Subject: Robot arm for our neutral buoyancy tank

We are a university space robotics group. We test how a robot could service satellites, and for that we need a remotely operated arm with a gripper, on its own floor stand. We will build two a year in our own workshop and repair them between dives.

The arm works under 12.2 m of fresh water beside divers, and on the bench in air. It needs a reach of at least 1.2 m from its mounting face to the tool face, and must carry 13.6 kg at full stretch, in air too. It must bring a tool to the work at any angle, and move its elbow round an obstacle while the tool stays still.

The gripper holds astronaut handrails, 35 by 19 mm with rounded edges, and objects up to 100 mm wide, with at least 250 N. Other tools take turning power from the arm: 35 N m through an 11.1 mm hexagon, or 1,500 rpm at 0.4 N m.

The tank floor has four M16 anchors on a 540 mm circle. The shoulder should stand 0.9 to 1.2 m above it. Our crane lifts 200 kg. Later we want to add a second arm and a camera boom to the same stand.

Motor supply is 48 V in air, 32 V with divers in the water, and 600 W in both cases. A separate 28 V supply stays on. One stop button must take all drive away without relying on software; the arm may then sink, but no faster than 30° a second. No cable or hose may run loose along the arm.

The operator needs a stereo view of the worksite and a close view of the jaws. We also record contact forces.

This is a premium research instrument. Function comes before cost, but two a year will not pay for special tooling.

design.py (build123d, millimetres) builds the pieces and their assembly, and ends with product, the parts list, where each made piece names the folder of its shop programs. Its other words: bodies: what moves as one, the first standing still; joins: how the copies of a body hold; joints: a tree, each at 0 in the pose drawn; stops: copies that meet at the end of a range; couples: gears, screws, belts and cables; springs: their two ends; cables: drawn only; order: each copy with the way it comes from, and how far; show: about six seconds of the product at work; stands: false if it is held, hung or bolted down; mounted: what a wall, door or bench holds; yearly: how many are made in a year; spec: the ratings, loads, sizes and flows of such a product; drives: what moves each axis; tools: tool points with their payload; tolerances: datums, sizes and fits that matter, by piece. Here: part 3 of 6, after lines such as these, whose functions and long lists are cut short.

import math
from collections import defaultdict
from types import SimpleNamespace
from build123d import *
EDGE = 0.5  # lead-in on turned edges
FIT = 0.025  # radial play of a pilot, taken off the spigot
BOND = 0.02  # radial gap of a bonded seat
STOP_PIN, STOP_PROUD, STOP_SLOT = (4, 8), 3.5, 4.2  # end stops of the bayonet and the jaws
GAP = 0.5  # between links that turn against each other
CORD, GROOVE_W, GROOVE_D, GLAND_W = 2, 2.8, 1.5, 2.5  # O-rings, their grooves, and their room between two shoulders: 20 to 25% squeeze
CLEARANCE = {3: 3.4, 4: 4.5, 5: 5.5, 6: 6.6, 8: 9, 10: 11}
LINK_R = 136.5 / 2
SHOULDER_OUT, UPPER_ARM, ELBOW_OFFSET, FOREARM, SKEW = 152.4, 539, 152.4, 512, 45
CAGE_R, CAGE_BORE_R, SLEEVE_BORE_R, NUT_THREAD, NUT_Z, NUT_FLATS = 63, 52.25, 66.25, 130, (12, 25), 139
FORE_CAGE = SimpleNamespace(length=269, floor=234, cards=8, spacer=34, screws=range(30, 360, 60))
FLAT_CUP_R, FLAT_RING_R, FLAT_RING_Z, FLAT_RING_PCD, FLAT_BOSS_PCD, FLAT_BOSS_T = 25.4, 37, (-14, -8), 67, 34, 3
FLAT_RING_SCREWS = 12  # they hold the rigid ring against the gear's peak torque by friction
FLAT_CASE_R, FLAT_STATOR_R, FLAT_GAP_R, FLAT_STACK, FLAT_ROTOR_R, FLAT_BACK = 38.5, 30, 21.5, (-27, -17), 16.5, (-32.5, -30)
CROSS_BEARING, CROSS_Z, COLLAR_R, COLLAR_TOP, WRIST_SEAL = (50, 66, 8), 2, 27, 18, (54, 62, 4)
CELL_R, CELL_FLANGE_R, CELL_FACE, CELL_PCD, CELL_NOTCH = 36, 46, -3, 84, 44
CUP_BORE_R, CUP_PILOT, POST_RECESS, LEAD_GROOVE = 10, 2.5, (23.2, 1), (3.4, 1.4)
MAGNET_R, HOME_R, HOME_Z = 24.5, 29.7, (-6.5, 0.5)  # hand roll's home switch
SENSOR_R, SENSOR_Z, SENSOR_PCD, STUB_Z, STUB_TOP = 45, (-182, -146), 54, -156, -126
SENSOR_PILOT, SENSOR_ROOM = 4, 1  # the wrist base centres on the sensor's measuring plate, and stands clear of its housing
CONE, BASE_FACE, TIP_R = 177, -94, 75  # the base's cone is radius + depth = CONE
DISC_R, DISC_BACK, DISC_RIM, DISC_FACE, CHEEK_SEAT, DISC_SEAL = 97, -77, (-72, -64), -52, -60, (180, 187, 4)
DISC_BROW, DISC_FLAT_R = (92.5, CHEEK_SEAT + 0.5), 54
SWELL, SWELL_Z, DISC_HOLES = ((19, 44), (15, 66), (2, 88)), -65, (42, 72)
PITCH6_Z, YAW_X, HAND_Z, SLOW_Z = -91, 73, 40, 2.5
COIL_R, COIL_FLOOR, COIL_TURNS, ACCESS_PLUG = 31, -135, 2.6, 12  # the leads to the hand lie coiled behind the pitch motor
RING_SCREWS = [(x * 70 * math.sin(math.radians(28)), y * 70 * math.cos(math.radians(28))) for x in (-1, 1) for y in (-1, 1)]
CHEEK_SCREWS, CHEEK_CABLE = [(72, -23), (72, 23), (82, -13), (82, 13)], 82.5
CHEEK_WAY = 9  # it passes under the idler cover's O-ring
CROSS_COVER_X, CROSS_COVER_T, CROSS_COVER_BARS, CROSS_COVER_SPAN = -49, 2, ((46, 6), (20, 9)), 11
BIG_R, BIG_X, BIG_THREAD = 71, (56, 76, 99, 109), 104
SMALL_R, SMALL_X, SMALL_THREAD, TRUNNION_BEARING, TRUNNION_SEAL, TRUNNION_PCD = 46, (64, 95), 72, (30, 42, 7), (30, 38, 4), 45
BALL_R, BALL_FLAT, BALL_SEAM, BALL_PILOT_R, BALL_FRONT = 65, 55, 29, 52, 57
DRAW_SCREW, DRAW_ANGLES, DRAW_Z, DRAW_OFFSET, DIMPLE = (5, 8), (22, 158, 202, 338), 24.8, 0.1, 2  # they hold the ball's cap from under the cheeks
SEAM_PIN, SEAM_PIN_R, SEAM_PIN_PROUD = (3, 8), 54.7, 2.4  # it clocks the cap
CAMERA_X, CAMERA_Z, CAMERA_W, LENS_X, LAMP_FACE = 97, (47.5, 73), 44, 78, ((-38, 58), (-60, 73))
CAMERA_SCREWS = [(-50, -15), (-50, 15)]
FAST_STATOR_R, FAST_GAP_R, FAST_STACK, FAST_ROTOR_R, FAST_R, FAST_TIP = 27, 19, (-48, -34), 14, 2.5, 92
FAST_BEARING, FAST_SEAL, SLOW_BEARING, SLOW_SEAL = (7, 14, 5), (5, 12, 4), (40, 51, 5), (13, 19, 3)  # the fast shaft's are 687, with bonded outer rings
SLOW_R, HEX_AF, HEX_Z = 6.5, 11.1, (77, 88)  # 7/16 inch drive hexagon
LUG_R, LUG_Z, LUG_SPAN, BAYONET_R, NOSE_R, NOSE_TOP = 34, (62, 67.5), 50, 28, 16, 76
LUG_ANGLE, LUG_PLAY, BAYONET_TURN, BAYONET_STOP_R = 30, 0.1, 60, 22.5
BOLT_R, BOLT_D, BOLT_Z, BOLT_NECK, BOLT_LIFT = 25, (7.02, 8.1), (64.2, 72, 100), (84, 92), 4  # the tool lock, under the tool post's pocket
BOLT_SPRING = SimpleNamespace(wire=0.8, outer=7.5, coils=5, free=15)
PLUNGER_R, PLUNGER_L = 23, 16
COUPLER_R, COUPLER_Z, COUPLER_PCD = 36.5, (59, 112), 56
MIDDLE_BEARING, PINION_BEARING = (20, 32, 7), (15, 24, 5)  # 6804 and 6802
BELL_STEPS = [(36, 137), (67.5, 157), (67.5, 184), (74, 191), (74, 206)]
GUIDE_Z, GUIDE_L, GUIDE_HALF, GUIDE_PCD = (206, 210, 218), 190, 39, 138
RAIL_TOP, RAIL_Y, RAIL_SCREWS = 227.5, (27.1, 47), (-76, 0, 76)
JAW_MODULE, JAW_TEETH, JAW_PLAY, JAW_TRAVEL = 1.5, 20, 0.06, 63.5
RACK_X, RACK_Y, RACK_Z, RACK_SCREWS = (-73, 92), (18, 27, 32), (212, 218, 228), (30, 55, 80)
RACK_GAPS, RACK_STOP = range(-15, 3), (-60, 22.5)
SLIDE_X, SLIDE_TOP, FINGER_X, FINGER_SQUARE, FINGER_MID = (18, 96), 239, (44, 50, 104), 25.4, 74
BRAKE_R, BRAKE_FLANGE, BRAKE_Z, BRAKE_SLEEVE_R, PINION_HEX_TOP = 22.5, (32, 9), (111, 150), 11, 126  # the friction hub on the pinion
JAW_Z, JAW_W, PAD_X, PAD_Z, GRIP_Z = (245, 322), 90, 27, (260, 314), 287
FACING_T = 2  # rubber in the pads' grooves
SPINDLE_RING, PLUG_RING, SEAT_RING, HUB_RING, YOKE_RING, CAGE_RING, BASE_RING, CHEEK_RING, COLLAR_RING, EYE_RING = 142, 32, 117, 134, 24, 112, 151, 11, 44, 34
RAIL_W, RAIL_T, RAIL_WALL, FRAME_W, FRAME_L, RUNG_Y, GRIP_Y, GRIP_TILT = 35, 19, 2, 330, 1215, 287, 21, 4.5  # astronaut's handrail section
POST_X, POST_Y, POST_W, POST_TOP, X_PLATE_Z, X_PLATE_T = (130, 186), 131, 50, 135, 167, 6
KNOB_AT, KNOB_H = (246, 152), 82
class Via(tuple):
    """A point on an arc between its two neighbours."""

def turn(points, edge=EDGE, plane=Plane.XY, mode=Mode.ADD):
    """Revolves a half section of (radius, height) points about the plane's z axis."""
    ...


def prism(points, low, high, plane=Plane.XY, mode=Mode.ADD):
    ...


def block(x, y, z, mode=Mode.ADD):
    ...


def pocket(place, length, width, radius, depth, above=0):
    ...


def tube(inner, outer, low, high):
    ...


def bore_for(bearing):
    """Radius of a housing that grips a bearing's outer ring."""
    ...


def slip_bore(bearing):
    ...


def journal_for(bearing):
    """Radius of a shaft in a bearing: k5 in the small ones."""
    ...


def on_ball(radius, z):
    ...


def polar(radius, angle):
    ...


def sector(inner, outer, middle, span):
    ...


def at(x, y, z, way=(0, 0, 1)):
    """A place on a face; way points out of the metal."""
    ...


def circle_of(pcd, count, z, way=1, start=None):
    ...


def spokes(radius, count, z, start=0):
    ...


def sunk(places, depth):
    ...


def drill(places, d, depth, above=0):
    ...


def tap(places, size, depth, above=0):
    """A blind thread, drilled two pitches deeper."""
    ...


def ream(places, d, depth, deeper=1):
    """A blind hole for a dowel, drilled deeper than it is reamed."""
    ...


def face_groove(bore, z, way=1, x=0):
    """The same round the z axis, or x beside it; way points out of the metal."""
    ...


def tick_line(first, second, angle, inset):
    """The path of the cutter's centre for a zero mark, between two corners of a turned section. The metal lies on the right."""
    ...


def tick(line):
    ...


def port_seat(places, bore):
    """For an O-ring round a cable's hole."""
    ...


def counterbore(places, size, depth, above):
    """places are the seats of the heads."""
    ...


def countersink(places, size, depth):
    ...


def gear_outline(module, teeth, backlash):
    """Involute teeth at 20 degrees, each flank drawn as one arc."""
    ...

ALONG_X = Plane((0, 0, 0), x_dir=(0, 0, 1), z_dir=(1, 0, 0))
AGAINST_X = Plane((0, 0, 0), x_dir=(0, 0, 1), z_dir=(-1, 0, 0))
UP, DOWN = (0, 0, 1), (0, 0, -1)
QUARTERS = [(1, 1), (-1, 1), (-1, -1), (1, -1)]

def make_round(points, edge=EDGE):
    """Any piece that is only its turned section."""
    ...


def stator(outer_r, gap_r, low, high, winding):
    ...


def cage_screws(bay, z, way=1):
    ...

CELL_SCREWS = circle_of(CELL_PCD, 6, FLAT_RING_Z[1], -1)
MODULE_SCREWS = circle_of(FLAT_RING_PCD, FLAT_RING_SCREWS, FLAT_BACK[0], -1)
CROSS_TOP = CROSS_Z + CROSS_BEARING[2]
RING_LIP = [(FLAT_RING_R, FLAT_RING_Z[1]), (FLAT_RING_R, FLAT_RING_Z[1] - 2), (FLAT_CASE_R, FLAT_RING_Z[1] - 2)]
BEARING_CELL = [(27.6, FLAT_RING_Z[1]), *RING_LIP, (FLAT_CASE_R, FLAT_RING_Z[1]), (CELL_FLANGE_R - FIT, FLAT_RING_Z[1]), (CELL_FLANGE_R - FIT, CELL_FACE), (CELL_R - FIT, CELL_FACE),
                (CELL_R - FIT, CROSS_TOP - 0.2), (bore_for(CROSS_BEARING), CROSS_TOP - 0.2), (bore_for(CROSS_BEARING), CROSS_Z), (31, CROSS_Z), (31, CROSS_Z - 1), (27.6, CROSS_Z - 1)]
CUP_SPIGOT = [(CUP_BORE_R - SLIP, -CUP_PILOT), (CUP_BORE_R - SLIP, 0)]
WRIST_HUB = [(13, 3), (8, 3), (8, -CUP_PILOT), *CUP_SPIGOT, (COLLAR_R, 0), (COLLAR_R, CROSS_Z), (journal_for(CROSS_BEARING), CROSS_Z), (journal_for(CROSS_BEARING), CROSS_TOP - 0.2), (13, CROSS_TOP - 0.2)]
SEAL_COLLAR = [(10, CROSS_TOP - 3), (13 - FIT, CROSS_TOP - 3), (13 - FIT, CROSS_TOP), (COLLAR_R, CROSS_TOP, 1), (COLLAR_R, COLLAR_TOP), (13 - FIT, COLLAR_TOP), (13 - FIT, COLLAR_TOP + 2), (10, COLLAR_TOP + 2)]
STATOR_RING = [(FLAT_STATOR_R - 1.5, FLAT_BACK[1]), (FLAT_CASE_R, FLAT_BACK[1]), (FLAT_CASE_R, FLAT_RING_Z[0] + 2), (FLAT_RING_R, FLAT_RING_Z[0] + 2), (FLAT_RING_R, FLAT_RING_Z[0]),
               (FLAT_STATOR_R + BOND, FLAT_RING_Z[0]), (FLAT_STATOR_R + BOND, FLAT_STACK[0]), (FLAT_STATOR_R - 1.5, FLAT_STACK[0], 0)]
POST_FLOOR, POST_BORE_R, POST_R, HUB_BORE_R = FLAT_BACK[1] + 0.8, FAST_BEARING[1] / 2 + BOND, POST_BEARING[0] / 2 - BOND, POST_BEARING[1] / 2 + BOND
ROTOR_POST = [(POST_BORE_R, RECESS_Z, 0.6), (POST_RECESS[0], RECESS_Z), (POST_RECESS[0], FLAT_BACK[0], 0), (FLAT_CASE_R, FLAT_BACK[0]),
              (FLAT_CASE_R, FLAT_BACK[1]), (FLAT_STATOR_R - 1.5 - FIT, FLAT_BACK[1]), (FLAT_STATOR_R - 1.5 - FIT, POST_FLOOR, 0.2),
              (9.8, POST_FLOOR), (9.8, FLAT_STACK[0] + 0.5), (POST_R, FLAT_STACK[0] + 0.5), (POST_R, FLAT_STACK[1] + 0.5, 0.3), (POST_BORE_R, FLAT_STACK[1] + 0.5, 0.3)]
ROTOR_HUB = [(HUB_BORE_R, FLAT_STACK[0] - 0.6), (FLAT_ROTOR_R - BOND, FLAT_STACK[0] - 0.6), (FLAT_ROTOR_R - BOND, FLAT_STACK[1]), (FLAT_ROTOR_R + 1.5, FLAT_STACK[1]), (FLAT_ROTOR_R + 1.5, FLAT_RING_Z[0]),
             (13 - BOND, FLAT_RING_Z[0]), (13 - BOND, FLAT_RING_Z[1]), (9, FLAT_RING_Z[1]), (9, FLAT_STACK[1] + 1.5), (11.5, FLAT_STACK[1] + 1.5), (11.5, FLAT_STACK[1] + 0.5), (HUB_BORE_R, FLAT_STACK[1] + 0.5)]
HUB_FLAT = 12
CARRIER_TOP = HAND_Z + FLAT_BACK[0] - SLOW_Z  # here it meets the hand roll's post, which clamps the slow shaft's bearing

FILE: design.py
SLOW_CARRIER = [(27, FLAT_RING_Z[1]), *RING_LIP, (FLAT_CASE_R + 2, FLAT_RING_Z[1] - 2), (FLAT_CASE_R + 2, CARRIER_TOP + 2), (FLAT_CASE_R + FIT, CARRIER_TOP + 2), (FLAT_CASE_R + FIT, CARRIER_TOP),
                (slip_bore(SLOW_BEARING), CARRIER_TOP, 0.3), (slip_bore(SLOW_BEARING), 0), (24.5, 0), (24.5, -0.3), (27, -2.8)]
HOME_SEAT, MAGNET_SEAT = at(-HOME_R, 0, FLAT_RING_Z[1], DOWN), at(-MAGNET_R, 0, 0, DOWN)


def make_drilled(section, pcd, count, size, edge=EDGE):
    """A turned section with one circle of through holes."""
    low, high = min(p[1] for p in section), max(p[1] for p in section)
    with BuildPart() as piece:
        turn(section, edge)
        drill(circle_of(pcd, count, high), size, high - low)
    return piece.part


def make_bearing_cell():
    with BuildPart() as cell:
        turn(BEARING_CELL)
        drill(CELL_SCREWS, CLEARANCE[3], CELL_FACE - FLAT_RING_Z[1])
        tap(circle_of(FLAT_RING_PCD, FLAT_RING_SCREWS, FLAT_RING_Z[1], -1), 3, 6.8)
        drill([at(-CELL_NOTCH, 0, FLAT_RING_Z[1], DOWN)], 7, CELL_FACE - FLAT_RING_Z[1])
        drill([HOME_SEAT], 3.3, HOME_Z[1] - FLAT_RING_Z[1])
        pocket(at(-(HOME_R + CELL_NOTCH) / 2, 0, FLAT_RING_Z[1], DOWN), CELL_NOTCH - HOME_R + 10, 4, 1.9, HOME_Z[0] - FLAT_RING_Z[1], 2)  # for the switch's lead; it runs out into the bore
    return cell.part


def make_wrist_hub():
    with BuildPart() as hub:
        turn(WRIST_HUB)
        drill(circle_of(FLAT_BOSS_PCD, 8, CROSS_TOP), CLEARANCE[4], CROSS_TOP)
        drill([MAGNET_SEAT], 3.1, 1)
    return hub.part


def make_seal_collar():
    with BuildPart() as collar:
        turn(SEAL_COLLAR)
        drill(circle_of(FLAT_BOSS_PCD, 8, COLLAR_TOP), CLEARANCE[4], COLLAR_TOP - CROSS_TOP)
        face_groove(COLLAR_RING, COLLAR_TOP)
    return collar.part


def make_slow_carrier():
    return make_drilled(SLOW_CARRIER, FLAT_RING_PCD, FLAT_RING_SCREWS, CLEARANCE[3])


def make_stator_ring():
    with BuildPart() as ring:
        turn(STATOR_RING)
        drill(MODULE_SCREWS, CLEARANCE[3], FLAT_RING_Z[0] - FLAT_BACK[0])
        block((-FLAT_CASE_R - 1, -20), (-3.5, 3.5), (FLAT_BACK[1], FLAT_STACK[0] + 1.5), Mode.SUBTRACT)  # for the leads
    return ring.part


def make_rotor_post():
    with BuildPart() as post:
        turn(ROTOR_POST)
        countersink(MODULE_SCREWS, 3, FLAT_BACK[1] - FLAT_BACK[0])
        pocket(at(-32, 0, POST_FLOOR), 22, LEAD_GROOVE[0], 1.6, LEAD_GROOVE[1])  # takes the encoder's lead under the winding
    return post.part


def make_rotor_hub():
    with BuildPart() as hub:
        turn(ROTOR_HUB)
        block((HUB_FLAT, 20), (-10, 10), FLAT_RING_Z, Mode.SUBTRACT)  # drives the wave generator
    return hub.part


def make_flat_read_head():
    with BuildPart() as head:
        block((-22, -16), (-4, 4), (POST_FLOOR, POST_FLOOR + 1.2))
    return head.part

# ---------------------------------------------------------------- wrist

SKEWED = Plane((0, 0, 0), (1, 0, 0), (0, *polar(1, 90 - SKEW)))  # the pitch axis, seen from the forearm
SENSOR_SCREWS = circle_of(SENSOR_PCD, 6, SENSOR_Z[1] - 12, -1, 0)
RING_SCREW_SEATS = [at(x, y, BASE_FACE + 10) for x, y in RING_SCREWS]
BASE_CABLE, BASE_SPOT_FACE = -112, 86.5  # the cable way from the sensor's recess


def make_wrist_base():
    """In the forearm's frame, with the wrist centre at the origin."""
    skew = Location(SKEWED)
    top = BASE_FACE * math.sqrt(2)
    with BuildPart() as base:
        turn(tube(0, LINK_R, STUB_Z, -50), 0)
        prism([(LINK_R + 1, STUB_Z + 5.3), (32, STUB_TOP), (top - STUB_TOP, STUB_TOP), (top + 50, -50), (LINK_R + 1, -50)], -70, 70, Plane.YZ, Mode.SUBTRACT)
        tip = -CONE + TIP_R * math.sqrt(2)
        turn([(0, tip - TIP_R), Via((polar(TIP_R, -70)[0], tip + polar(TIP_R, -70)[1])), (polar(TIP_R, -45)[0], tip + polar(TIP_R, -45)[1]), (CONE + BASE_FACE, BASE_FACE), (0, BASE_FACE)], 0, SKEWED)
        turn(tube(0, CAGE_BORE_R - 0.15, STUB_Z - 9, STUB_Z), 0)  # floats in the cage's O-ring, so that the sensor takes the load
        drill([at(0, 0, SENSOR_Z[1], DOWN)], 2 * SENSOR_R + 2 * FIT, 0, SENSOR_PILOT)
        drill([at(0, 0, SENSOR_Z[1] - SENSOR_PILOT, DOWN)], 2 * (SENSOR_R + SENSOR_ROOM), 0, 20)
        tap(sunk(SENSOR_SCREWS, 12), 6, 9.5)
        drill([skew * at(0, 0, BASE_FACE)], 2 * CELL_FLANGE_R, 9)
        drill([skew * at(0, 0, BASE_FACE)], 2 * FLAT_CASE_R + 11, 31)
        drill([skew * at(0, 0, BASE_FACE)], 2 * COIL_R, BASE_FACE - COIL_FLOOR)
        pocket(skew * at(0, 22, BASE_FACE), 18, 62, 8.9, 37)
        spot_face = [skew * at(0, BASE_SPOT_FACE, BASE_CABLE, (0, 1, 0))]
        drill(spot_face, 15, 0, 20)
        drill(spot_face, 13, 40)
        tap([skew * p for p in sunk(RING_SCREW_SEATS, 10)], 5, 7.5)
    return base.part


def make_force_sensor():
    with BuildPart() as sensor:
        turn(tube(15, SENSOR_R, *SENSOR_Z))
        counterbore(SENSOR_SCREWS, 6, 12, 30)
        drill(cage_screws(FORE_CAGE, SENSOR_Z[0], -1), 6, 10)
    return sensor.part


PITCH_RING = [(31, PITCH6_Z + CROSS_TOP), (CELL_R, PITCH6_Z + CROSS_TOP), (CELL_R, BASE_FACE), (CONE + BASE_FACE, BASE_FACE), (DISC_R, DISC_R - CONE), (DISC_R, DISC_RIM[0] - GAP),
              (DISC_SEAL[1] / 2, DISC_RIM[0] - GAP), (DISC_SEAL[1] / 2, DISC_BACK), (91, DISC_BACK), (91, DISC_BACK - 1.5), (31, DISC_BACK - 1.5)]
RING_TICK = tick_line((DISC_R, DISC_R - CONE), (DISC_R - 7, DISC_R - 7 - CONE), 270, 1.5)
CODE_RING = tube(52, 60, DISC_BACK - 0.5, DISC_BACK)


def make_pitch_ring():
    with BuildPart() as ring:
        turn(PITCH_RING)
        tick(RING_TICK)
        counterbore(RING_SCREW_SEATS, 5, 10, 9)
        tap(circle_of(CELL_PCD, 6, BASE_FACE, -1), 3, 6)
        pocket(at(-52, 0, DISC_BACK - 1.5), 24, 14, 3, 6)  # for the absolute encoder's reader
        drill([at(-CELL_NOTCH, 0, DISC_BACK)], 4.5, 18)
        face_groove(BASE_RING, BASE_FACE, -1)
    return ring.part


def make_pitch_reader():
    with BuildPart() as reader:
        block((-61, -50), (-5, 5), (DISC_BACK - 7.5, DISC_BACK - 1.2))
    return reader.part


def cheek_screws(side):
    return [at(side * x, y, DISC_BACK + 5.5, DOWN) for x, y in CHEEK_SCREWS]


DISC_BOSS = PITCH6_Z + CROSS_TOP
DISC_BACK_SIDE = [(0, DISC_BOSS - 3), (13 - FIT, DISC_BOSS - 3), (13 - FIT, DISC_BOSS), (COLLAR_R, DISC_BOSS), (COLLAR_R, DISC_BOSS + 0.6), (30, DISC_BOSS + 0.6, 0), (30, DISC_BACK), (DISC_SEAL[0] / 2, DISC_BACK), (DISC_SEAL[0] / 2, DISC_RIM[0]), (DISC_R, DISC_RIM[0])]
DISC_TICKS = [tick_line(DISC_BROW, (DISC_R, DISC_RIM[1]), angle, 1) for angle in (90, 270)]


def make_wrist_disc():
    with BuildPart() as disc:
        turn([*DISC_BACK_SIDE, (DISC_R, DISC_RIM[1]), DISC_BROW, (DISC_FLAT_R, DISC_FACE), (0, DISC_FACE)])
        for line in DISC_TICKS:
            tick(line)
        with BuildPart():  # the two swellings
            for side in (-1, 1):
                turn([(0, SWELL[0][1]), SWELL[0], Via(SWELL[1]), SWELL[2], (0, SWELL[2][1])], 0, Plane((0, 0, SWELL_Z), (0, 0, -1), (0, side, 0)))
            split(bisect_by=Plane.XY.offset(-70))
        Sphere(BALL_R + 2, mode=Mode.SUBTRACT)
        block((BIG_X[0] - GAP, 100), (-90, 90), (CHEEK_SEAT, 0), Mode.SUBTRACT)
        block((-100, -SMALL_X[0] + GAP), (-90, 90), (CHEEK_SEAT, 0), Mode.SUBTRACT)
        drill([at(0, 0, DISC_BOSS - 3, DOWN)], 20, 13)
        pocket(at(0, 0, DISC_BACK, DOWN), 60, 7, 3.45, 7, 8)
        tap(circle_of(FLAT_BOSS_PCD, 8, DISC_BOSS, -1), 4, 8.2)
        for side in (-1, 1):
            counterbore(cheek_screws(side), 5, 14, 6)
            pocket(at(side * 54, 0, DISC_BACK, DOWN), 68, 12, 5.9, 7, 8)
            drill([at(side * CHEEK_CABLE, 0, DISC_BACK, DOWN)], CHEEK_WAY, 20)
        drill([at(x, y, DISC_FACE) for x, y in RING_SCREWS], ACCESS_PLUG, 26)  # the driver's way to the pitch ring's screws
        drill([at(i * DISC_HOLES[0], j * DISC_HOLES[1], DISC_FACE) for i, j in QUARTERS], 6.6, 11.5)
    return disc.part


CHEEK_INLET = at(CHEEK_SEAT, 0, CHEEK_CABLE, (-1, 0, 0))


def cheek_holes():
    """In a cheek's own frame: z along the yaw axis, the foot toward -x."""
    tap([at(CHEEK_SEAT, y, z, (-1, 0, 0)) for z, y in CHEEK_SCREWS], 5, 10)
    drill([CHEEK_INLET], CHEEK_WAY, 33)
    port_seat([CHEEK_INLET], CHEEK_RING)


YAW_FACE = YAW_X - CELL_FACE
DRIVE_CHEEK = [(COLLAR_R + GAP, BIG_X[0]), (52, BIG_X[0]), (BIG_R, BIG_X[1]), (BIG_R, BIG_X[2], -3), (57, BIG_X[3]), (BIG_THREAD / 2, BIG_X[3]), (BIG_THREAD / 2, BIG_X[3] - 9), (48, BIG_X[3] - 9), (48, YAW_FACE),
               (CELL_R, YAW_FACE), (CELL_R, YAW_X - CROSS_TOP), (WRIST_SEAL[1] / 2, YAW_X - CROSS_TOP), (WRIST_SEAL[1] / 2, BIG_X[0] + 2), (COLLAR_R + GAP, BIG_X[0] + 2)]
YAW_COVER = [(0, BIG_X[3] - 2.5), (47, BIG_X[3] - 2.5), (47, BIG_X[3] - 9), (BIG_THREAD / 2 - GROOVE_D, BIG_X[3] - 9), (BIG_THREAD / 2 - GROOVE_D, BIG_X[3] - 6.5), (BIG_THREAD / 2, BIG_X[3] - 6.5), (BIG_THREAD / 2, BIG_X[3]), (0, BIG_X[3])]
IDLER_FLOOR = SMALL_X[0] + 13
IDLER_BORE = [(SMALL_THREAD / 2, SMALL_X[1]), (SMALL_THREAD / 2, SMALL_X[1] - 7), (33, SMALL_X[1] - 7), (33, IDLER_FLOOR), (bore_for(TRUNNION_BEARING), IDLER_FLOOR), (bore_for(TRUNNION_BEARING), IDLER_FLOOR - 7),
              (TRUNNION_SEAL[1] / 2, IDLER_FLOOR - 7), (TRUNNION_SEAL[1] / 2, SMALL_X[0] + 1.5), (15.5, SMALL_X[0] + 1.5), (15.5, SMALL_X[0])]
IDLER_COVER = [(0, SMALL_X[1] - 1), (32, SMALL_X[1] - 1), (32, SMALL_X[1] - 7), (SMALL_THREAD / 2 - GROOVE_D, SMALL_X[1] - 7), (SMALL_THREAD / 2 - GROOVE_D, SMALL_X[1] - 4.5),
               (SMALL_THREAD / 2, SMALL_X[1] - 4.5), (SMALL_THREAD / 2, SMALL_X[1], 0), (29, SMALL_X[1] + 2.5), (0, SMALL_X[1] + 2.5)]
TRUNNION = [(8, BALL_FLAT - 5), (11 - FIT, BALL_FLAT - 5), (11 - FIT, BALL_FLAT), (28, BALL_FLAT), (28, SMALL_X[0] - GAP), (journal_for(TRUNNION_BEARING), SMALL_X[0] - GAP), (journal_for(TRUNNION_BEARING), IDLER_FLOOR),
            (12 - BOND, IDLER_FLOOR), (12 - BOND, IDLER_FLOOR + 3), (8, IDLER_FLOOR + 3, 1.5)]
YAW_CODE_RING = [(12, IDLER_FLOOR), (16.5, IDLER_FLOOR), (16.5, IDLER_FLOOR + 0.6), (21, IDLER_FLOOR + 0.6), (21, IDLER_FLOOR + 3), (12, IDLER_FLOOR + 3)]
TRUNNION_SCREWS = circle_of(TRUNNION_PCD, 4, BALL_FLAT + 5)
CROSS_COVER_SCREWS = [at(CROSS_COVER_X + side * CROSS_COVER_SPAN / 2, 0, SMALL_X[1] + CROSS_COVER_T) for side in (-1, 1)]


def make_drive_cheek():
    with BuildPart() as cheek:
        turn(DRIVE_CHEEK)
        block((-BIG_R - 1, CHEEK_SEAT), (-50, 50), (BIG_X[0], BIG_X[3]), Mode.SUBTRACT)
        cheek_holes()
        tap(circle_of(CELL_PCD, 6, YAW_FACE), 3, 6)
    return cheek.part


def make_yaw_cover():
    with BuildPart() as cover:
        turn(YAW_COVER)
        drill(circle_of(10, 2, BIG_X[3]), 2.2, 1.2)  # for the pin spanner
    return cover.part


def make_idler_cheek():
    foot = 32
    touch = polar(SMALL_R, 180 - math.degrees(math.atan2(foot, -CHEEK_SEAT) + math.acos(SMALL_R / math.hypot(foot, CHEEK_SEAT))))
    with BuildPart() as cheek:
        prism([(CHEEK_SEAT, -foot), (touch[0], -touch[1]), Via((SMALL_R, 0)), touch, (CHEEK_SEAT, foot)], *SMALL_X)
        turn([(0, SMALL_X[0]), (0, SMALL_X[1]), *IDLER_BORE], 0, mode=Mode.SUBTRACT)
        cheek_holes()
        tap(sunk(CROSS_COVER_SCREWS, CROSS_COVER_T), 3, 4.8)
    return cheek.part


def make_cross_cover():
    """It lies over the idler cheek's cable way."""
    with BuildPart() as cover:
        with BuildSketch(Plane.XY.offset(SMALL_X[1])):
            with Locations((CROSS_COVER_X, 0)):
                for (length, width), angle in zip(CROSS_COVER_BARS, (90, 0)):
                    SlotOverall(length, width, angle)
        extrude(amount=CROSS_COVER_T)
        drill(CROSS_COVER_SCREWS, CLEARANCE[3], CROSS_COVER_T)
    return cover.part


def make_idler_cover():
    with BuildPart() as cover:
        turn(IDLER_COVER)
        drill(circle_of(44, 4, SMALL_X[1] + 2.5), 2.8, 2)  # for the pin spanner
    return cover.part


def make_trunnion():
    with BuildPart() as trunnion:
        turn(TRUNNION)
        counterbore(TRUNNION_SCREWS, 3, 5, 4)
    return trunnion.part


def make_yaw_reader():
    with BuildPart() as reader:
        block((21.5, 30), (-6, 6), (IDLER_FLOOR, IDLER_FLOOR + 5))
    return reader.part


HAND_FACE = HAND_Z + CELL_FACE
BALL_SHELL = [(0, -BALL_R), Via(on_ball(BALL_R, -20)), on_ball(BALL_R, BALL_SEAM), (BALL_PILOT_R, BALL_SEAM), (BALL_PILOT_R, BALL_SEAM - 10), (48, BALL_SEAM - 10), (48, -30), (40, -42), (32, -53), (0, -53)]
BALL_CAP = [(47, BALL_SEAM - 9.8), (BALL_PILOT_R - GROOVE_D, BALL_SEAM - 9.8), (BALL_PILOT_R - GROOVE_D, BALL_SEAM - 7.5), (BALL_PILOT_R - FIT, BALL_SEAM - 7.5, 0.3), (BALL_PILOT_R - FIT, BALL_SEAM),
            (on_ball(BALL_R, BALL_SEAM + GAP)[0] - GAP, BALL_SEAM), on_ball(BALL_R, BALL_SEAM + GAP), Via(on_ball(BALL_R, 45)), on_ball(BALL_R, BALL_FRONT), (COLLAR_R + GAP, BALL_FRONT), (COLLAR_R + GAP, BALL_FRONT - 2),
            (WRIST_SEAL[1] / 2, BALL_FRONT - 2), (WRIST_SEAL[1] / 2, HAND_Z + CROSS_TOP), (CELL_R, HAND_Z + CROSS_TOP), (CELL_R, HAND_FACE), (47, HAND_FACE)]
CAMERA_SEATS = [at(x, y, 52) for x, y in CAMERA_SCREWS]
# Four cone points bear on the near flanks of the cap's dimples: they draw it onto the seam and carry hand roll's torque.
DRAW_SEATS, DIMPLES = ([Rot(0, 0, angle) * at(BALL_PILOT_R, 0, z, (1, 0, 0)) for angle in DRAW_ANGLES] for z in (DRAW_Z, DRAW_Z + DRAW_OFFSET))
SEAM_PIN_SEAT = at(0, SEAM_PIN_R, BALL_SEAM)


def ball_flats():
    for side in (-1, 1):
        block(sorted((side * BALL_FLAT, side * 70)), (-40, 40), (-40, 40), Mode.SUBTRACT)


def make_ball_shell():
    with BuildPart() as shell:
        turn(BALL_SHELL)
        ball_flats()
        drill([Location(ALONG_X) * at(0, 0, BALL_FLAT)], 26, 3)
        drill([Location(ALONG_X) * p for p in circle_of(FLAT_BOSS_PCD, 8, BALL_FLAT)], 4, 13)
        drill([Location(AGAINST_X) * at(0, 0, BALL_FLAT)], 22, 12)
        drill([Location(AGAINST_X) * at(0, 0, BALL_FLAT)], 22.1 + 2 * GROOVE_D, 2.6)  # for the O-ring
        tap([Location(AGAINST_X) * p for p in sunk(TRUNNION_SCREWS, 5)], 3, 6)
        drill(DRAW_SEATS, DRAW_SCREW[0], 1, 12)
        ream([SEAM_PIN_SEAT], SEAM_PIN[0] - 0.02, SEAM_PIN[1] - SEAM_PIN_PROUD)
    return shell.part


def make_ball_cap():
    with BuildPart() as cap:
        turn(BALL_CAP)
        ball_flats()
        tap(circle_of(CELL_PCD, 6, HAND_FACE, -1), 3, 6)
        drill([at(-CELL_NOTCH, 0, HAND_FACE, DOWN)], 4.5, 15)
        drill(sunk(CAMERA_SEATS, 16), 6.5, 0, 8)
        tap(sunk(CAMERA_SEATS, 16), 3, 4.8)
        drill([SEAM_PIN_SEAT * Rot(180, 0, 0)], SEAM_PIN[0] + 0.1, SEAM_PIN_PROUD + 0.2)
        with Locations(*DIMPLES):
            Cone(0, DIMPLE, DIMPLE, align=(Align.CENTER, Align.CENTER, Align.MAX), mode=Mode.SUBTRACT)
    return cap.part


LAMP_SLOPE = Vector(LAMP_FACE[1][1] - LAMP_FACE[0][1], 0, LAMP_FACE[0][0] - LAMP_FACE[1][0]).normalized()
LAMP_SEAT = at((LAMP_FACE[0][0] + LAMP_FACE[1][0]) / 2, 0, (LAMP_FACE[0][1] + LAMP_FACE[1][1]) / 2, tuple(LAMP_SLOPE))
LENS_SEAT = at(-LENS_X, 0, CAMERA_Z[1])
LAMP_INLET, LAMP_OUTLET = at(-CELL_NOTCH, 0, 51, DOWN), LAMP_SEAT * Pos(-6.5, 0, -10)  # the leads' way from the ball, under the lamp and on to the camera


def make_camera_block():
    neck = -SMALL_X[0] + 1
    with BuildPart() as camera:
        prism([LAMP_FACE[0], LAMP_FACE[1], (-CAMERA_X, CAMERA_Z[1], -3), (-CAMERA_X, CAMERA_Z[0], -3), (neck, CAMERA_Z[0], -3.2), (neck + 6, 33), (LAMP_FACE[0][0], 33)], -CAMERA_W / 2, CAMERA_W / 2, Plane.XZ)
        Sphere(BALL_R, mode=Mode.SUBTRACT)
        drill([LENS_SEAT], 22, 23.5)
        drill([LAMP_SEAT], 19, 10)
        drill([LAMP_INLET], 7, 0, 10)  # spot face
        drill([LAMP_INLET], 4.5, 6)
        drill([LAMP_OUTLET], 4.2, 13)
        counterbore(CAMERA_SEATS, 3, 20, 25)
    return camera.part


WRIST_CAMERA = [(0, -13), (11 - BOND, -13), (11 - BOND, -1), (7, -1), (5, -2.5), (0, -2)]
WRIST_LAMP = [(0, -4), (9.5 - BOND, -4), (9.5 - BOND, -1), Via((5, -0.2)), (0, 0)]

# The tool drives and the tool face, in the ball's frame
SLOW_BACK = SLOW_Z + FLAT_BACK[0]
FAST_RIM = [(FLAT_CASE_R + 2, SLOW_BACK - 3), (FLAT_CASE_R + 2, SLOW_BACK + 2), (FLAT_CASE_R + FIT, SLOW_BACK + 2), (FLAT_CASE_R + FIT, SLOW_BACK)]  # centres the stator on the post that carries its rotor
FAST_CASE = [(FAST_STATOR_R - 1.5, FAST_STACK[0] - 3), (29.5, FAST_STACK[0] - 3), (29.5, SLOW_BACK - 3), *FAST_RIM, (FAST_STATOR_R + BOND, SLOW_BACK),
             (FAST_STATOR_R + BOND, FAST_STACK[0]), (FAST_STATOR_R - 1.5, FAST_STACK[0], 0)]
FAST_HUB = [(FAST_R + BOND, FAST_STACK[0]), (FAST_ROTOR_R - BOND, FAST_STACK[0]), (FAST_ROTOR_R - BOND, FAST_STACK[1]), (4.5, FAST_STACK[1]), (4.5, SLOW_BACK + 1), (journal_for(FAST_BEARING), SLOW_BACK + 1),
            (journal_for(FAST_BEARING), SLOW_BACK + 11, 0.2), (FAST_R + BOND, SLOW_BACK + 11, 0.2)]
FAST_STATOR, FAST_ROTOR = stator(FAST_STATOR_R, FAST_GAP_R, *FAST_STACK, 2.5), tube(FAST_ROTOR_R, FAST_GAP_R - 0.5, *FAST_STACK)
FAST_SCREW = at(FAST_ROTOR_R, 0, sum(FAST_STACK) / 2, (1, 0, 0))
FAST_SHAFT = tube(0, FAST_R, FAST_STACK[0], FAST_TIP)
SLOW_FLANGE_TOP = SLOW_Z + SLOW_BEARING[2] + 0.6
SLOW_SHAFT = [(2.9, SLOW_Z - CUP_PILOT + FAST_SEAL[2]), (FAST_SEAL[1] / 2, SLOW_Z - CUP_PILOT + FAST_SEAL[2]), (FAST_SEAL[1] / 2, SLOW_Z - CUP_PILOT), *[(r, SLOW_Z + z) for r, z in CUP_SPIGOT],
              (journal_for(SLOW_BEARING), SLOW_Z), (journal_for(SLOW_BEARING), SLOW_Z + SLOW_BEARING[2]), (21.5, SLOW_Z + SLOW_BEARING[2]), (21.5, SLOW_FLANGE_TOP),
              (SLOW_R - BOND, SLOW_FLANGE_TOP, -0.8), (SLOW_R - BOND, HEX_Z[1]), (3.5, HEX_Z[1]), (3.5, HEX_Z[1] - 8), (2.9, HEX_Z[1] - 8)]
BAYONET = [(13, HAND_Z + COLLAR_TOP), (BAYONET_R, HAND_Z + COLLAR_TOP), (BAYONET_R, LUG_Z[0]), (LUG_R, LUG_Z[0]), (LUG_R, LUG_Z[1]), (NOSE_R, LUG_Z[1]), (NOSE_R, NOSE_TOP, 1.5), (9.5, NOSE_TOP), (9.5, NOSE_TOP - 3.5),
           (7.5, NOSE_TOP - 3.5), (7.5, HAND_Z + COLLAR_TOP + 2.5), (13, HAND_Z + COLLAR_TOP + 2.5)]


def make_fast_case():
    return make_drilled(FAST_CASE, FLAT_RING_PCD, FLAT_RING_SCREWS, CLEARANCE[3])


def make_fast_hub():
    with BuildPart() as hub:
        turn(FAST_HUB)
        drill([FAST_SCREW], 3, FAST_ROTOR_R)
    return hub.part


def make_fast_shaft():
    with BuildPart() as shaft:
        turn(FAST_SHAFT)
        block((FAST_R - 0.8, 5), (-5, 5), (FAST_TIP - 3.5, FAST_TIP), Mode.SUBTRACT)  # drives a tool's inner ring
    return shaft.part


def make_slow_shaft():
    with BuildPart() as shaft:
        turn(SLOW_SHAFT)
        with BuildSketch(Plane.XY.offset(HEX_Z[0])):
            Circle(2 * SLOW_R)
            RegularPolygon(HEX_AF / 2 - FIT, 6, major_radius=False, mode=Mode.SUBTRACT)
        extrude(amount=HEX_Z[1] - HEX_Z[0], mode=Mode.SUBTRACT)
        drill(circle_of(FLAT_BOSS_PCD, 8, SLOW_Z, -1), 4, SLOW_FLANGE_TOP - SLOW_Z)
    return shaft.part


BOLT_AT = Pos(0, -BOLT_R, 0)
BAYONET_STOP = at(*polar(BAYONET_STOP_R, BAYONET_TURN), LUG_Z[1])


def make_bayonet_plate():
    with BuildPart() as plate:
        turn(BAYONET)
        for k in range(3):
            prism(sector(BAYONET_R + 0.05, LUG_R + 1, LUG_ANGLE + 60 + 120 * k, 120 - LUG_SPAN), LUG_Z[0] - 1, LUG_Z[1] + 1, mode=Mode.SUBTRACT)
        tap(circle_of(FLAT_BOSS_PCD, 8, HAND_Z + COLLAR_TOP, -1), 4, 5.5)
        ream([BOLT_AT * at(0, 0, LUG_Z[1])], BOLT_D[0], LUG_Z[1] - BOLT_Z[0] + 0.3, 0.7)
        ream([BAYONET_STOP], STOP_PIN[0] - 0.02, STOP_PIN[1] - STOP_PROUD)
        drill(circle_of(49, 12, LUG_Z[1]), 3.4, 1.5)
    return plate.part


# ---------------------------------------------------------------- coupler and gripper

MIDDLE_Z, COUPLER_ROOF = 98, LUG_Z[1] + LUG_PLAY
COUPLER = [(BAYONET_R + 0.1, COUPLER_Z[0]), (COUPLER_R, COUPLER_Z[0], 1), (COUPLER_R, COUPLER_Z[1], 1), (20, COUPLER_Z[1]), (20, COUPLER_Z[1] - 4), (bore_for(MIDDLE_BEARING), COUPLER_Z[1] - 4),
           (bore_for(MIDDLE_BEARING), MIDDLE_Z), (13.5, MIDDLE_Z), (13.5, NOSE_TOP + 1), (NOSE_R + 0.05, NOSE_TOP + 1), (NOSE_R + 0.05, COUPLER_ROOF), (LUG_R + 0.3, COUPLER_ROOF), (LUG_R + 0.3, LUG_Z[0]), (BAYONET_R + 0.1, LUG_Z[0])]
MIDDLE_RING = [(HEX_AF / 2, HEX_Z[0] + 1), (11.5, HEX_Z[0] + 1), (11.5, MIDDLE_Z), (journal_for(MIDDLE_BEARING), MIDDLE_Z), (journal_for(MIDDLE_BEARING), COUPLER_Z[1] - 2), (HEX_AF / 2, COUPLER_Z[1] - 2)]
BELL_FLOOR = COUPLER_Z[1] + 8
GRIPPER_BELL = [(12, COUPLER_Z[1] - 3), (20 - FIT, COUPLER_Z[1] - 3), (20 - FIT, COUPLER_Z[1]), (BELL_STEPS[0][0], COUPLER_Z[1]), (*BELL_STEPS[0], -3), *BELL_STEPS[1:2], (BELL_STEPS[1][0], 165, 0.2), (BELL_STEPS[1][0] - 0.6, 165),
                (BELL_STEPS[1][0] - 0.6, 166.2), (BELL_STEPS[1][0], 166.2, 0.2), *BELL_STEPS[2:], (64, GUIDE_Z[0]), (64, 160), (32.5, 140), (32.5, BELL_FLOOR), (12, BELL_FLOOR)]
BELL_SEATS = circle_of(COUPLER_PCD, 6, BELL_FLOOR, 1, 0)
BELL_CONE = Vector(*BELL_STEPS[1]) - Vector(*BELL_STEPS[0])
BELL_DRAIN = at(BELL_STEPS[0][0] + 0.7 * BELL_CONE.X, 0, BELL_STEPS[0][1] + 0.7 * BELL_CONE.Y, tuple(Vector(BELL_CONE.Y, 0, -BELL_CONE.X).normalized()))
GUIDE_SCREWS = [at(*polar(GUIDE_PCD / 2, angle), GUIDE_Z[1]) for angle in (55, 90, 125, 235, 270, 305)]
PINION_R = JAW_MODULE * JAW_TEETH / 2
PINION_Z = (GUIDE_Z[2] + 0.3, RAIL_TOP)
PINION_SHAFT = [(0, MIDDLE_Z - 2), (SLOW_R, MIDDLE_Z - 2), (SLOW_R, GUIDE_Z[0] - 2), (journal_for(PINION_BEARING), GUIDE_Z[0] - 1), (journal_for(PINION_BEARING), GUIDE_Z[2] - 2), (9, GUIDE_Z[2] - 2, 0.3), (9, PINION_Z[0])]


PLUNGER_SEATS = circle_of(2 * PLUNGER_R, 3, COUPLER_ROOF, -1, LUG_ANGLE + 60)
GREASE_WAY = Rot(0, 0, 210) * at(COUPLER_R, 0, MIDDLE_Z - 4, (1, 0, 0))  # to the middle ring's bearing
PLUNGER = [(0, 0), Via((1.3, 0.3)), (2, 0.8), (4, 0.8, 0.4), (4, 0.8 + PLUNGER_L, 0.4), (0, 0.8 + PLUNGER_L)]  # its ball is pressed in by the tool face
BOLT_TIP_R, BOLT_BODY_R = BOLT_D[0] / 2 - BOND, BOLT_D[1] / 2 - 2 * FIT
LOCK_BOLT = [(0, BOLT_Z[0]), (BOLT_TIP_R, BOLT_Z[0]), (BOLT_TIP_R, BOLT_Z[1]), (BOLT_BODY_R, BOLT_Z[1], 0), (BOLT_BODY_R, BOLT_NECK[0]), (2, BOLT_NECK[0]), (2, BOLT_NECK[1]), (BOLT_BODY_R, BOLT_NECK[1], 0.3),
             (BOLT_BODY_R, BOLT_Z[2], 0.3), (2.5, BOLT_Z[2]), (2.5, COUPLER_Z[1] - BOLT_LIFT), (0, COUPLER_Z[1] - BOLT_LIFT)]


def make_lock_bolt():
    """It keeps the bayonet from turning back. As the arm parks a tool, the post's forked and ramped head slides into the neck and lifts the bolt; hand roll then undoes the bayonet."""
    return make_round(LOCK_BOLT)


def make_lock_spring():
    return make_round(tube(BOLT_SPRING.outer / 2 - BOLT_SPRING.wire, BOLT_SPRING.outer / 2, 0, COUPLER_Z[1] - BOLT_Z[2]), 0)


def make_coupler():
    with BuildPart() as coupler:
        turn(COUPLER)
        for k in range(3):
            prism(sector(BAYONET_R - 1, LUG_R + 0.3, LUG_ANGLE + 60 + 120 * k, LUG_SPAN + 10), COUPLER_Z[0], LUG_Z[0], mode=Mode.SUBTRACT)
        block((-40, 40), (-40, -30), (78, 102), Mode.SUBTRACT)  # takes the tool post's head
        pocket(at(0, -30, 90, (0, -1, 0)), 20, 16, 3.1, 9.5)
        drill([BOLT_AT * at(0, 0, COUPLER_Z[1])], BOLT_D[1], COUPLER_Z[1] - BOLT_Z[1])
        drill([BOLT_AT * at(0, 0, BOLT_Z[1])], BOLT_D[0], BOLT_Z[1] - COUPLER_ROOF)
        tap(PLUNGER_SEATS, 8, PLUNGER_L + 1.5)
        with BuildSketch(Plane.XY.offset(COUPLER_ROOF)) as track:  # for the stop pin, from entry to lock
            SlotArc(Edge.make_circle(BAYONET_STOP_R, start_angle=0, end_angle=BAYONET_TURN), STOP_SLOT)
        extrude(track.sketch, STOP_PROUD + 0.3, UP, mode=Mode.SUBTRACT)
        tap(sunk(BELL_SEATS, 8), 4, 9.5)
        tap([GREASE_WAY], 6, 8.5)
        drill([GREASE_WAY], 3.3, 25)
    return coupler.part


def make_middle_ring():
    with BuildPart() as ring:
        turn(MIDDLE_RING, 0.3)
        with BuildSketch(Plane.XY.offset(HEX_Z[0])):
            RegularPolygon(HEX_AF / 2 + BOND, 6, major_radius=False)
        extrude(amount=COUPLER_Z[1] - HEX_Z[0], mode=Mode.SUBTRACT)
    return ring.part


def make_gripper_bell():
    with BuildPart() as bell:
        turn(GRIPPER_BELL)
        drill(BELL_SEATS, CLEARANCE[4], 8)
        tap(sunk(GUIDE_SCREWS, GUIDE_Z[1] - GUIDE_Z[0]), 4, 9.5)
        for radius, z in ((36, 131), (67.5, 176), (74, 198)):  # flood holes
            drill(spokes(radius, 8, z, 22.5), 4.5, 11)
        drill([Rot(0, 0, 22.5 + 45 * k) * BELL_DRAIN for k in range(8)], 4.5, 6, 1)  # square to the cone
    return bell.part


def make_friction_hub_case():
    """The hub drags with 25 N m between pinion and bell, so that nothing but the slow drive can move the jaws."""
    bore, top = BRAKE_SLEEVE_R + 0.05, BELL_FLOOR + BRAKE_FLANGE[1]
    with BuildPart() as case:
        turn([(bore, BELL_FLOOR), (BRAKE_FLANGE[0], BELL_FLOOR), (BRAKE_FLANGE[0], top), (BRAKE_R, top), (BRAKE_R, BRAKE_Z[1]), (bore, BRAKE_Z[1])])
        drill(BELL_SEATS, CLEARANCE[4], 0, BRAKE_FLANGE[1])
    return case.part


def make_friction_hub_sleeve():
    with BuildPart() as hub:
        turn(tube(0, BRAKE_SLEEVE_R, *BRAKE_Z))
        drill([at(0, 0, BRAKE_Z[1])], 2 * SLOW_R + 0.5, BRAKE_Z[1] - PINION_HEX_TOP + 0.5)
        with BuildSketch(Plane.XY.offset(BRAKE_Z[0])):
            RegularPolygon(HEX_AF / 2 + BOND, 6, major_radius=False)
        extrude(amount=PINION_HEX_TOP - BRAKE_Z[0], mode=Mode.SUBTRACT)
    return hub.part


def make_pinion():
    with BuildPart() as pinion:
        turn([*PINION_SHAFT, (0, PINION_Z[0])])
        prism(gear_outline(JAW_MODULE, JAW_TEETH, JAW_PLAY), *PINION_Z)
        with BuildSketch(Plane.XY.offset(MIDDLE_Z - 2)):
            Circle(2 * SLOW_R)
            RegularPolygon(HEX_AF / 2 - FIT, 6, major_radius=False, mode=Mode.SUBTRACT)
        extrude(amount=PINION_HEX_TOP - MIDDLE_Z + 2, mode=Mode.SUBTRACT)
    return pinion.part


RAIL_SEATS = [at(x, 35.5, RAIL_TOP) for x in RAIL_SCREWS]
RACK_SEATS = [at(x, 22.5, RACK_Z[2] + 5) for x in RACK_SCREWS]
RACK_STOP_SEAT = at(*RACK_STOP, RACK_Z[0], DOWN)

FINGER_SEATS = [at(FINGER_MID + x * FINGER_SQUARE / 2, y * FINGER_SQUARE / 2, JAW_Z[0]) for x in (-1, 1) for y in (-1, 1)]
JAW_SEATS = [at(FINGER_X[1], y, 292, (1, 0, 0)) for y in (-14, 14)]
PAD_SEATS = [at(8, y, z, (-1, 0, 0)) for y in (-20, 20) for z in (GRIP_Z - 19, GRIP_Z + 19)]


def make_jaw_guide():
    with BuildPart() as guide:
        turn(tube(0, BELL_STEPS[-1][0], *GUIDE_Z[:2]), 0)
        turn(tube(0, 64 - FIT, GUIDE_Z[0] - 2, GUIDE_Z[0]), 0)
        block((-GUIDE_L / 2, GUIDE_L / 2), (-GUIDE_HALF, GUIDE_HALF), (GUIDE_Z[0], GUIDE_Z[2]))
        for side in (-1, 1):
            block((-GUIDE_L, GUIDE_L), sorted((side * (RACK_Y[0] - 0.05), side * (RACK_Y[2] + 0.05))), (RACK_Z[0], GUIDE_Z[2]), Mode.SUBTRACT)
            tap([Rot(0, 0, 90 - 90 * side) * p for p in sunk(RAIL_SEATS, RAIL_TOP - GUIDE_Z[2])], 4, 8)
            shut, wide = RACK_STOP[0] - 2 - STOP_SLOT / 2, RACK_STOP[0] + JAW_TRAVEL + STOP_PIN[0] / 2  # the rack's pin ends the opening stroke
            pocket(at(side * (shut + wide) / 2, side * RACK_STOP[1], RACK_Z[0]), wide - shut, STOP_SLOT, STOP_SLOT / 2 - 0.1, STOP_PROUD + 0.3)
        drill([at(0, 0, GUIDE_Z[2])], 2 * bore_for(PINION_BEARING), 7)
        drill([at(0, 0, GUIDE_Z[2])], 21, 20)
        drill(GUIDE_SCREWS, CLEARANCE[4], 4)
    return guide.part


def make_guide_rail():
    with BuildPart() as rail:
        prism([(RAIL_Y[0], GUIDE_Z[2]), (GUIDE_HALF + 0.05, GUIDE_Z[2]), (GUIDE_HALF + 0.05, GUIDE_Z[1] + 0.3), (RAIL_Y[1], GUIDE_Z[1] + 0.3), (RAIL_Y[1], RAIL_TOP), (RAIL_Y[0], RAIL_TOP)], -GUIDE_L / 2, GUIDE_L / 2, Plane.YZ)
        for k in range(-2, 3):
            pocket(at(k * 37, RAIL_Y[1], 219, (0, 1, 0)), 29, 11, 3, 5)
        countersink(RAIL_SEATS, 4, 10)
    return rail.part


def make_rack(hobbed=True):
    step, slope = math.pi * JAW_MODULE, math.tan(math.radians(20))
    tip, root = PINION_R - JAW_MODULE, PINION_R + 1.25 * JAW_MODULE
    with BuildPart() as rack:
        prism([(RACK_Y[0], RACK_Z[0]), (RACK_Y[2], RACK_Z[0]), (RACK_Y[2], RACK_Z[1] - 0.1), (RACK_Y[1], RACK_Z[1] - 0.1), (RACK_Y[1], RACK_Z[2]), (tip, RACK_Z[2]), (tip, RACK_Z[1] + 0.3), (RACK_Y[0], RACK_Z[1] + 0.3)],
              *RACK_X, Plane.YZ)
        tap(sunk(RACK_SEATS, 5), 5, 8.5)
        drill([RACK_STOP_SEAT], STOP_PIN[0] + 0.1, STOP_PIN[1] - STOP_PROUD)  # the pin is bonded in after hardening, and the guide's slot shuts it in
        if hobbed:
            with BuildSketch(Plane.XY.offset(RACK_Z[1])):
                with Locations(*[(k * step, 0) for k in RACK_GAPS]):
                    Polygon(*[(side * (step / 4 + JAW_PLAY / 2 + (PINION_R - y) * slope), y) for side, y in ((-1, tip), (1, tip), (1, root), (-1, root))], align=None)
            extrude(amount=RACK_Z[2] - RACK_Z[1], mode=Mode.SUBTRACT)
    return rack.part


def make_jaw_slide():
    with BuildPart() as slide:
        block(SLIDE_X, (-34, 34), (RACK_Z[2], SLIDE_TOP))
        counterbore(RACK_SEATS, 5, 5, 7)
        drill(sunk(FINGER_SEATS, JAW_Z[0] - SLIDE_TOP), 4, SLIDE_TOP - RACK_Z[2])
    return slide.part


def make_finger():
    with BuildPart() as finger:
        prism([(FINGER_X[0], SLIDE_TOP), (FINGER_X[2], SLIDE_TOP), (FINGER_X[2], JAW_Z[0]), (FINGER_X[1], JAW_Z[0], -3.2), (FINGER_X[1], JAW_Z[1] - 10), (FINGER_X[0], JAW_Z[1] - 10)], -24, 24, Plane.XZ)
        prism([(FINGER_X[1], JAW_Z[0]), (FINGER_X[2], JAW_Z[0]), (FINGER_X[1] + 1, JAW_Z[1] - 10), (FINGER_X[1], JAW_Z[1] - 10)], -3, 3, Plane.XZ)
        drill(FINGER_SEATS, CLEARANCE[4], 6)
        drill(JAW_SEATS, CLEARANCE[5], 6)
    return finger.part


def make_jaw():
    with BuildPart() as jaw:
        prism([(GAP, JAW_Z[0]), (FINGER_X[0], JAW_Z[0]), (FINGER_X[0], JAW_Z[1]), (GAP, JAW_Z[1]), (GAP, PAD_Z[1]), (PAD_X, PAD_Z[1]), (PAD_X, PAD_Z[0]), (GAP, PAD_Z[0])], -JAW_W / 2, JAW_W / 2, Plane.XZ)
        tap(sunk(JAW_SEATS, 6), 5, 11.5)
        tap(sunk(PAD_SEATS, PAD_X - 8), 3, 7.5)
    return jaw.part


def rail_section(grow=0):
    return [(x * (RAIL_W / 2 + grow), y * (RAIL_T / 2 + grow), -(RAIL_T / 2 + grow - 0.1)) for x, y in ((-1, -1), (1, -1), (1, 1), (-1, 1))]


PAD_GROOVE = RAIL_T / 2 + 1
PAD_PLANE = Plane.XZ.shift_origin((0, 0, GRIP_Z))


def pad_groove(grow=0, mouth=0):
    """The section that a rail lies in, or the larger one behind the rubber."""
    half, floor = PAD_GROOVE + grow, RAIL_W / 2 + grow
    return [(mouth, -half), (floor, -half, -10 - grow), (floor, half, -10 - grow), (mouth, half)]


def make_jaw_pad():
    with BuildPart() as pad:
        block((GAP, PAD_X), (-JAW_W / 2, JAW_W / 2), (PAD_Z[0] + FIT, PAD_Z[1] - FIT))
        prism(pad_groove(FACING_T + BOND), -JAW_W, JAW_W, PAD_PLANE, Mode.SUBTRACT)
        counterbore(PAD_SEATS, 3, PAD_X, 8)
    return pad.part


def make_jaw_facing():
    """A rubber strip, as it lies bonded in the pad's groove."""
    with BuildPart() as facing:
        prism(pad_groove(FACING_T, GAP), -JAW_W / 2, JAW_W / 2, PAD_PLANE)
        prism(pad_groove(), -JAW_W, JAW_W, PAD_PLANE, Mode.SUBTRACT)
    return facing.part


# ---------------------------------------------------------------- handrail fixture

def handrail(length):
    """Lies along x, flat side up."""
    prism(rail_section(), -length / 2, length / 2, Plane.YZ)
    prism(rail_section(-RAIL_WALL), -length / 2, length / 2, Plane.YZ, Mode.SUBTRACT)


def make_mitred_rail(span, vent):
    with BuildPart() as rail:
        handrail(span + RAIL_W)
        for end in (-1, 1):
            prism([(end * (span / 2 + k), k) for k in (-RAIL_W, RAIL_W)] + [(end * (span / 2 + RAIL_W), -RAIL_W)], -RAIL_T, RAIL_T, mode=Mode.SUBTRACT)
            if vent:
                drill([at(end * (span / 2 - 15), 0, RAIL_T / 2)], 6.6, RAIL_WALL + 1)
    return rail.part


def make_long_rail():
    return make_mitred_rail(FRAME_L, True)


def make_end_rail():
    return make_mitred_rail(FRAME_W, False)


def make_rung():
    with BuildPart() as rung:
        handrail(FRAME_W - RAIL_W + 8)
        for end in (-1, 1):
            prism(rail_section(), -RAIL_W, RAIL_W, Plane.XZ.shift_origin((end * FRAME_W / 2, 0, 0)), Mode.SUBTRACT)
            drill([at(end * (FRAME_W / 2 - 25), 0, RAIL_T / 2)], 3.3, RAIL_WALL + 1)
    return rung.part


def make_post():
    with BuildPart() as post:
        prism([(FRAME_W / 2 - 21, 0), (POST_X[1], 0), (POST_X[1], POST_TOP), (POST_X[0], POST_TOP)], -POST_W / 2, POST_W / 2, Plane.XZ)
        prism(rail_section(), -POST_W, POST_W, Plane.XZ.shift_origin((FRAME_W / 2, 0, 0)), Mode.SUBTRACT)
    return post.part


def make_post_spacer():
    with BuildPart() as spacer:
        block(POST_X, (-POST_W / 2, POST_W / 2), (POST_TOP, X_PLATE_Z))
    return spacer.part


def quartered(x, y, z=X_PLATE_Z + X_PLATE_T):
    return [at(i * x, j * y, z) for i, j in QUARTERS]


X_ARM = [(170, 103, -30), (275, 103, -8), (275, 224, -8), (208, 224, -20)]
X_HOLES = [(144, 102), (144, 126), (144, 150), (167, 120), (167, 148)]
X_TRIM_SCREWS = quartered(97, 96) + quartered(268, 113) + quartered(268, 136)


def make_x_plate():
    half = [(36, 0, -14), *X_ARM, (0, 72, -20), *[(-x, y, r) for x, y, r in X_ARM[::-1]]]
    with BuildPart() as plate:
        prism(half + [(-x, -y, r) for x, y, r in half], X_PLATE_Z, X_PLATE_Z + X_PLATE_T)
        drill(quartered(254, 200), 19, X_PLATE_T)
        drill([p for spot in X_HOLES for p in quartered(*spot)] + X_TRIM_SCREWS, 5, X_PLATE_T)
    return plate.part


KNOB = [(0, 0), (17, 0), (17, 18), (25, 18), (25, 47), (43, 51), (43, 65), (28, 66), (28, 70), (33, 71), (33, KNOB_H, -3), (0, KNOB_H)]


def make_knob():
    with BuildPart() as knob:
        turn(KNOB)
        drill(circle_of(108, 5, 66), 48, 20)
    return knob.part
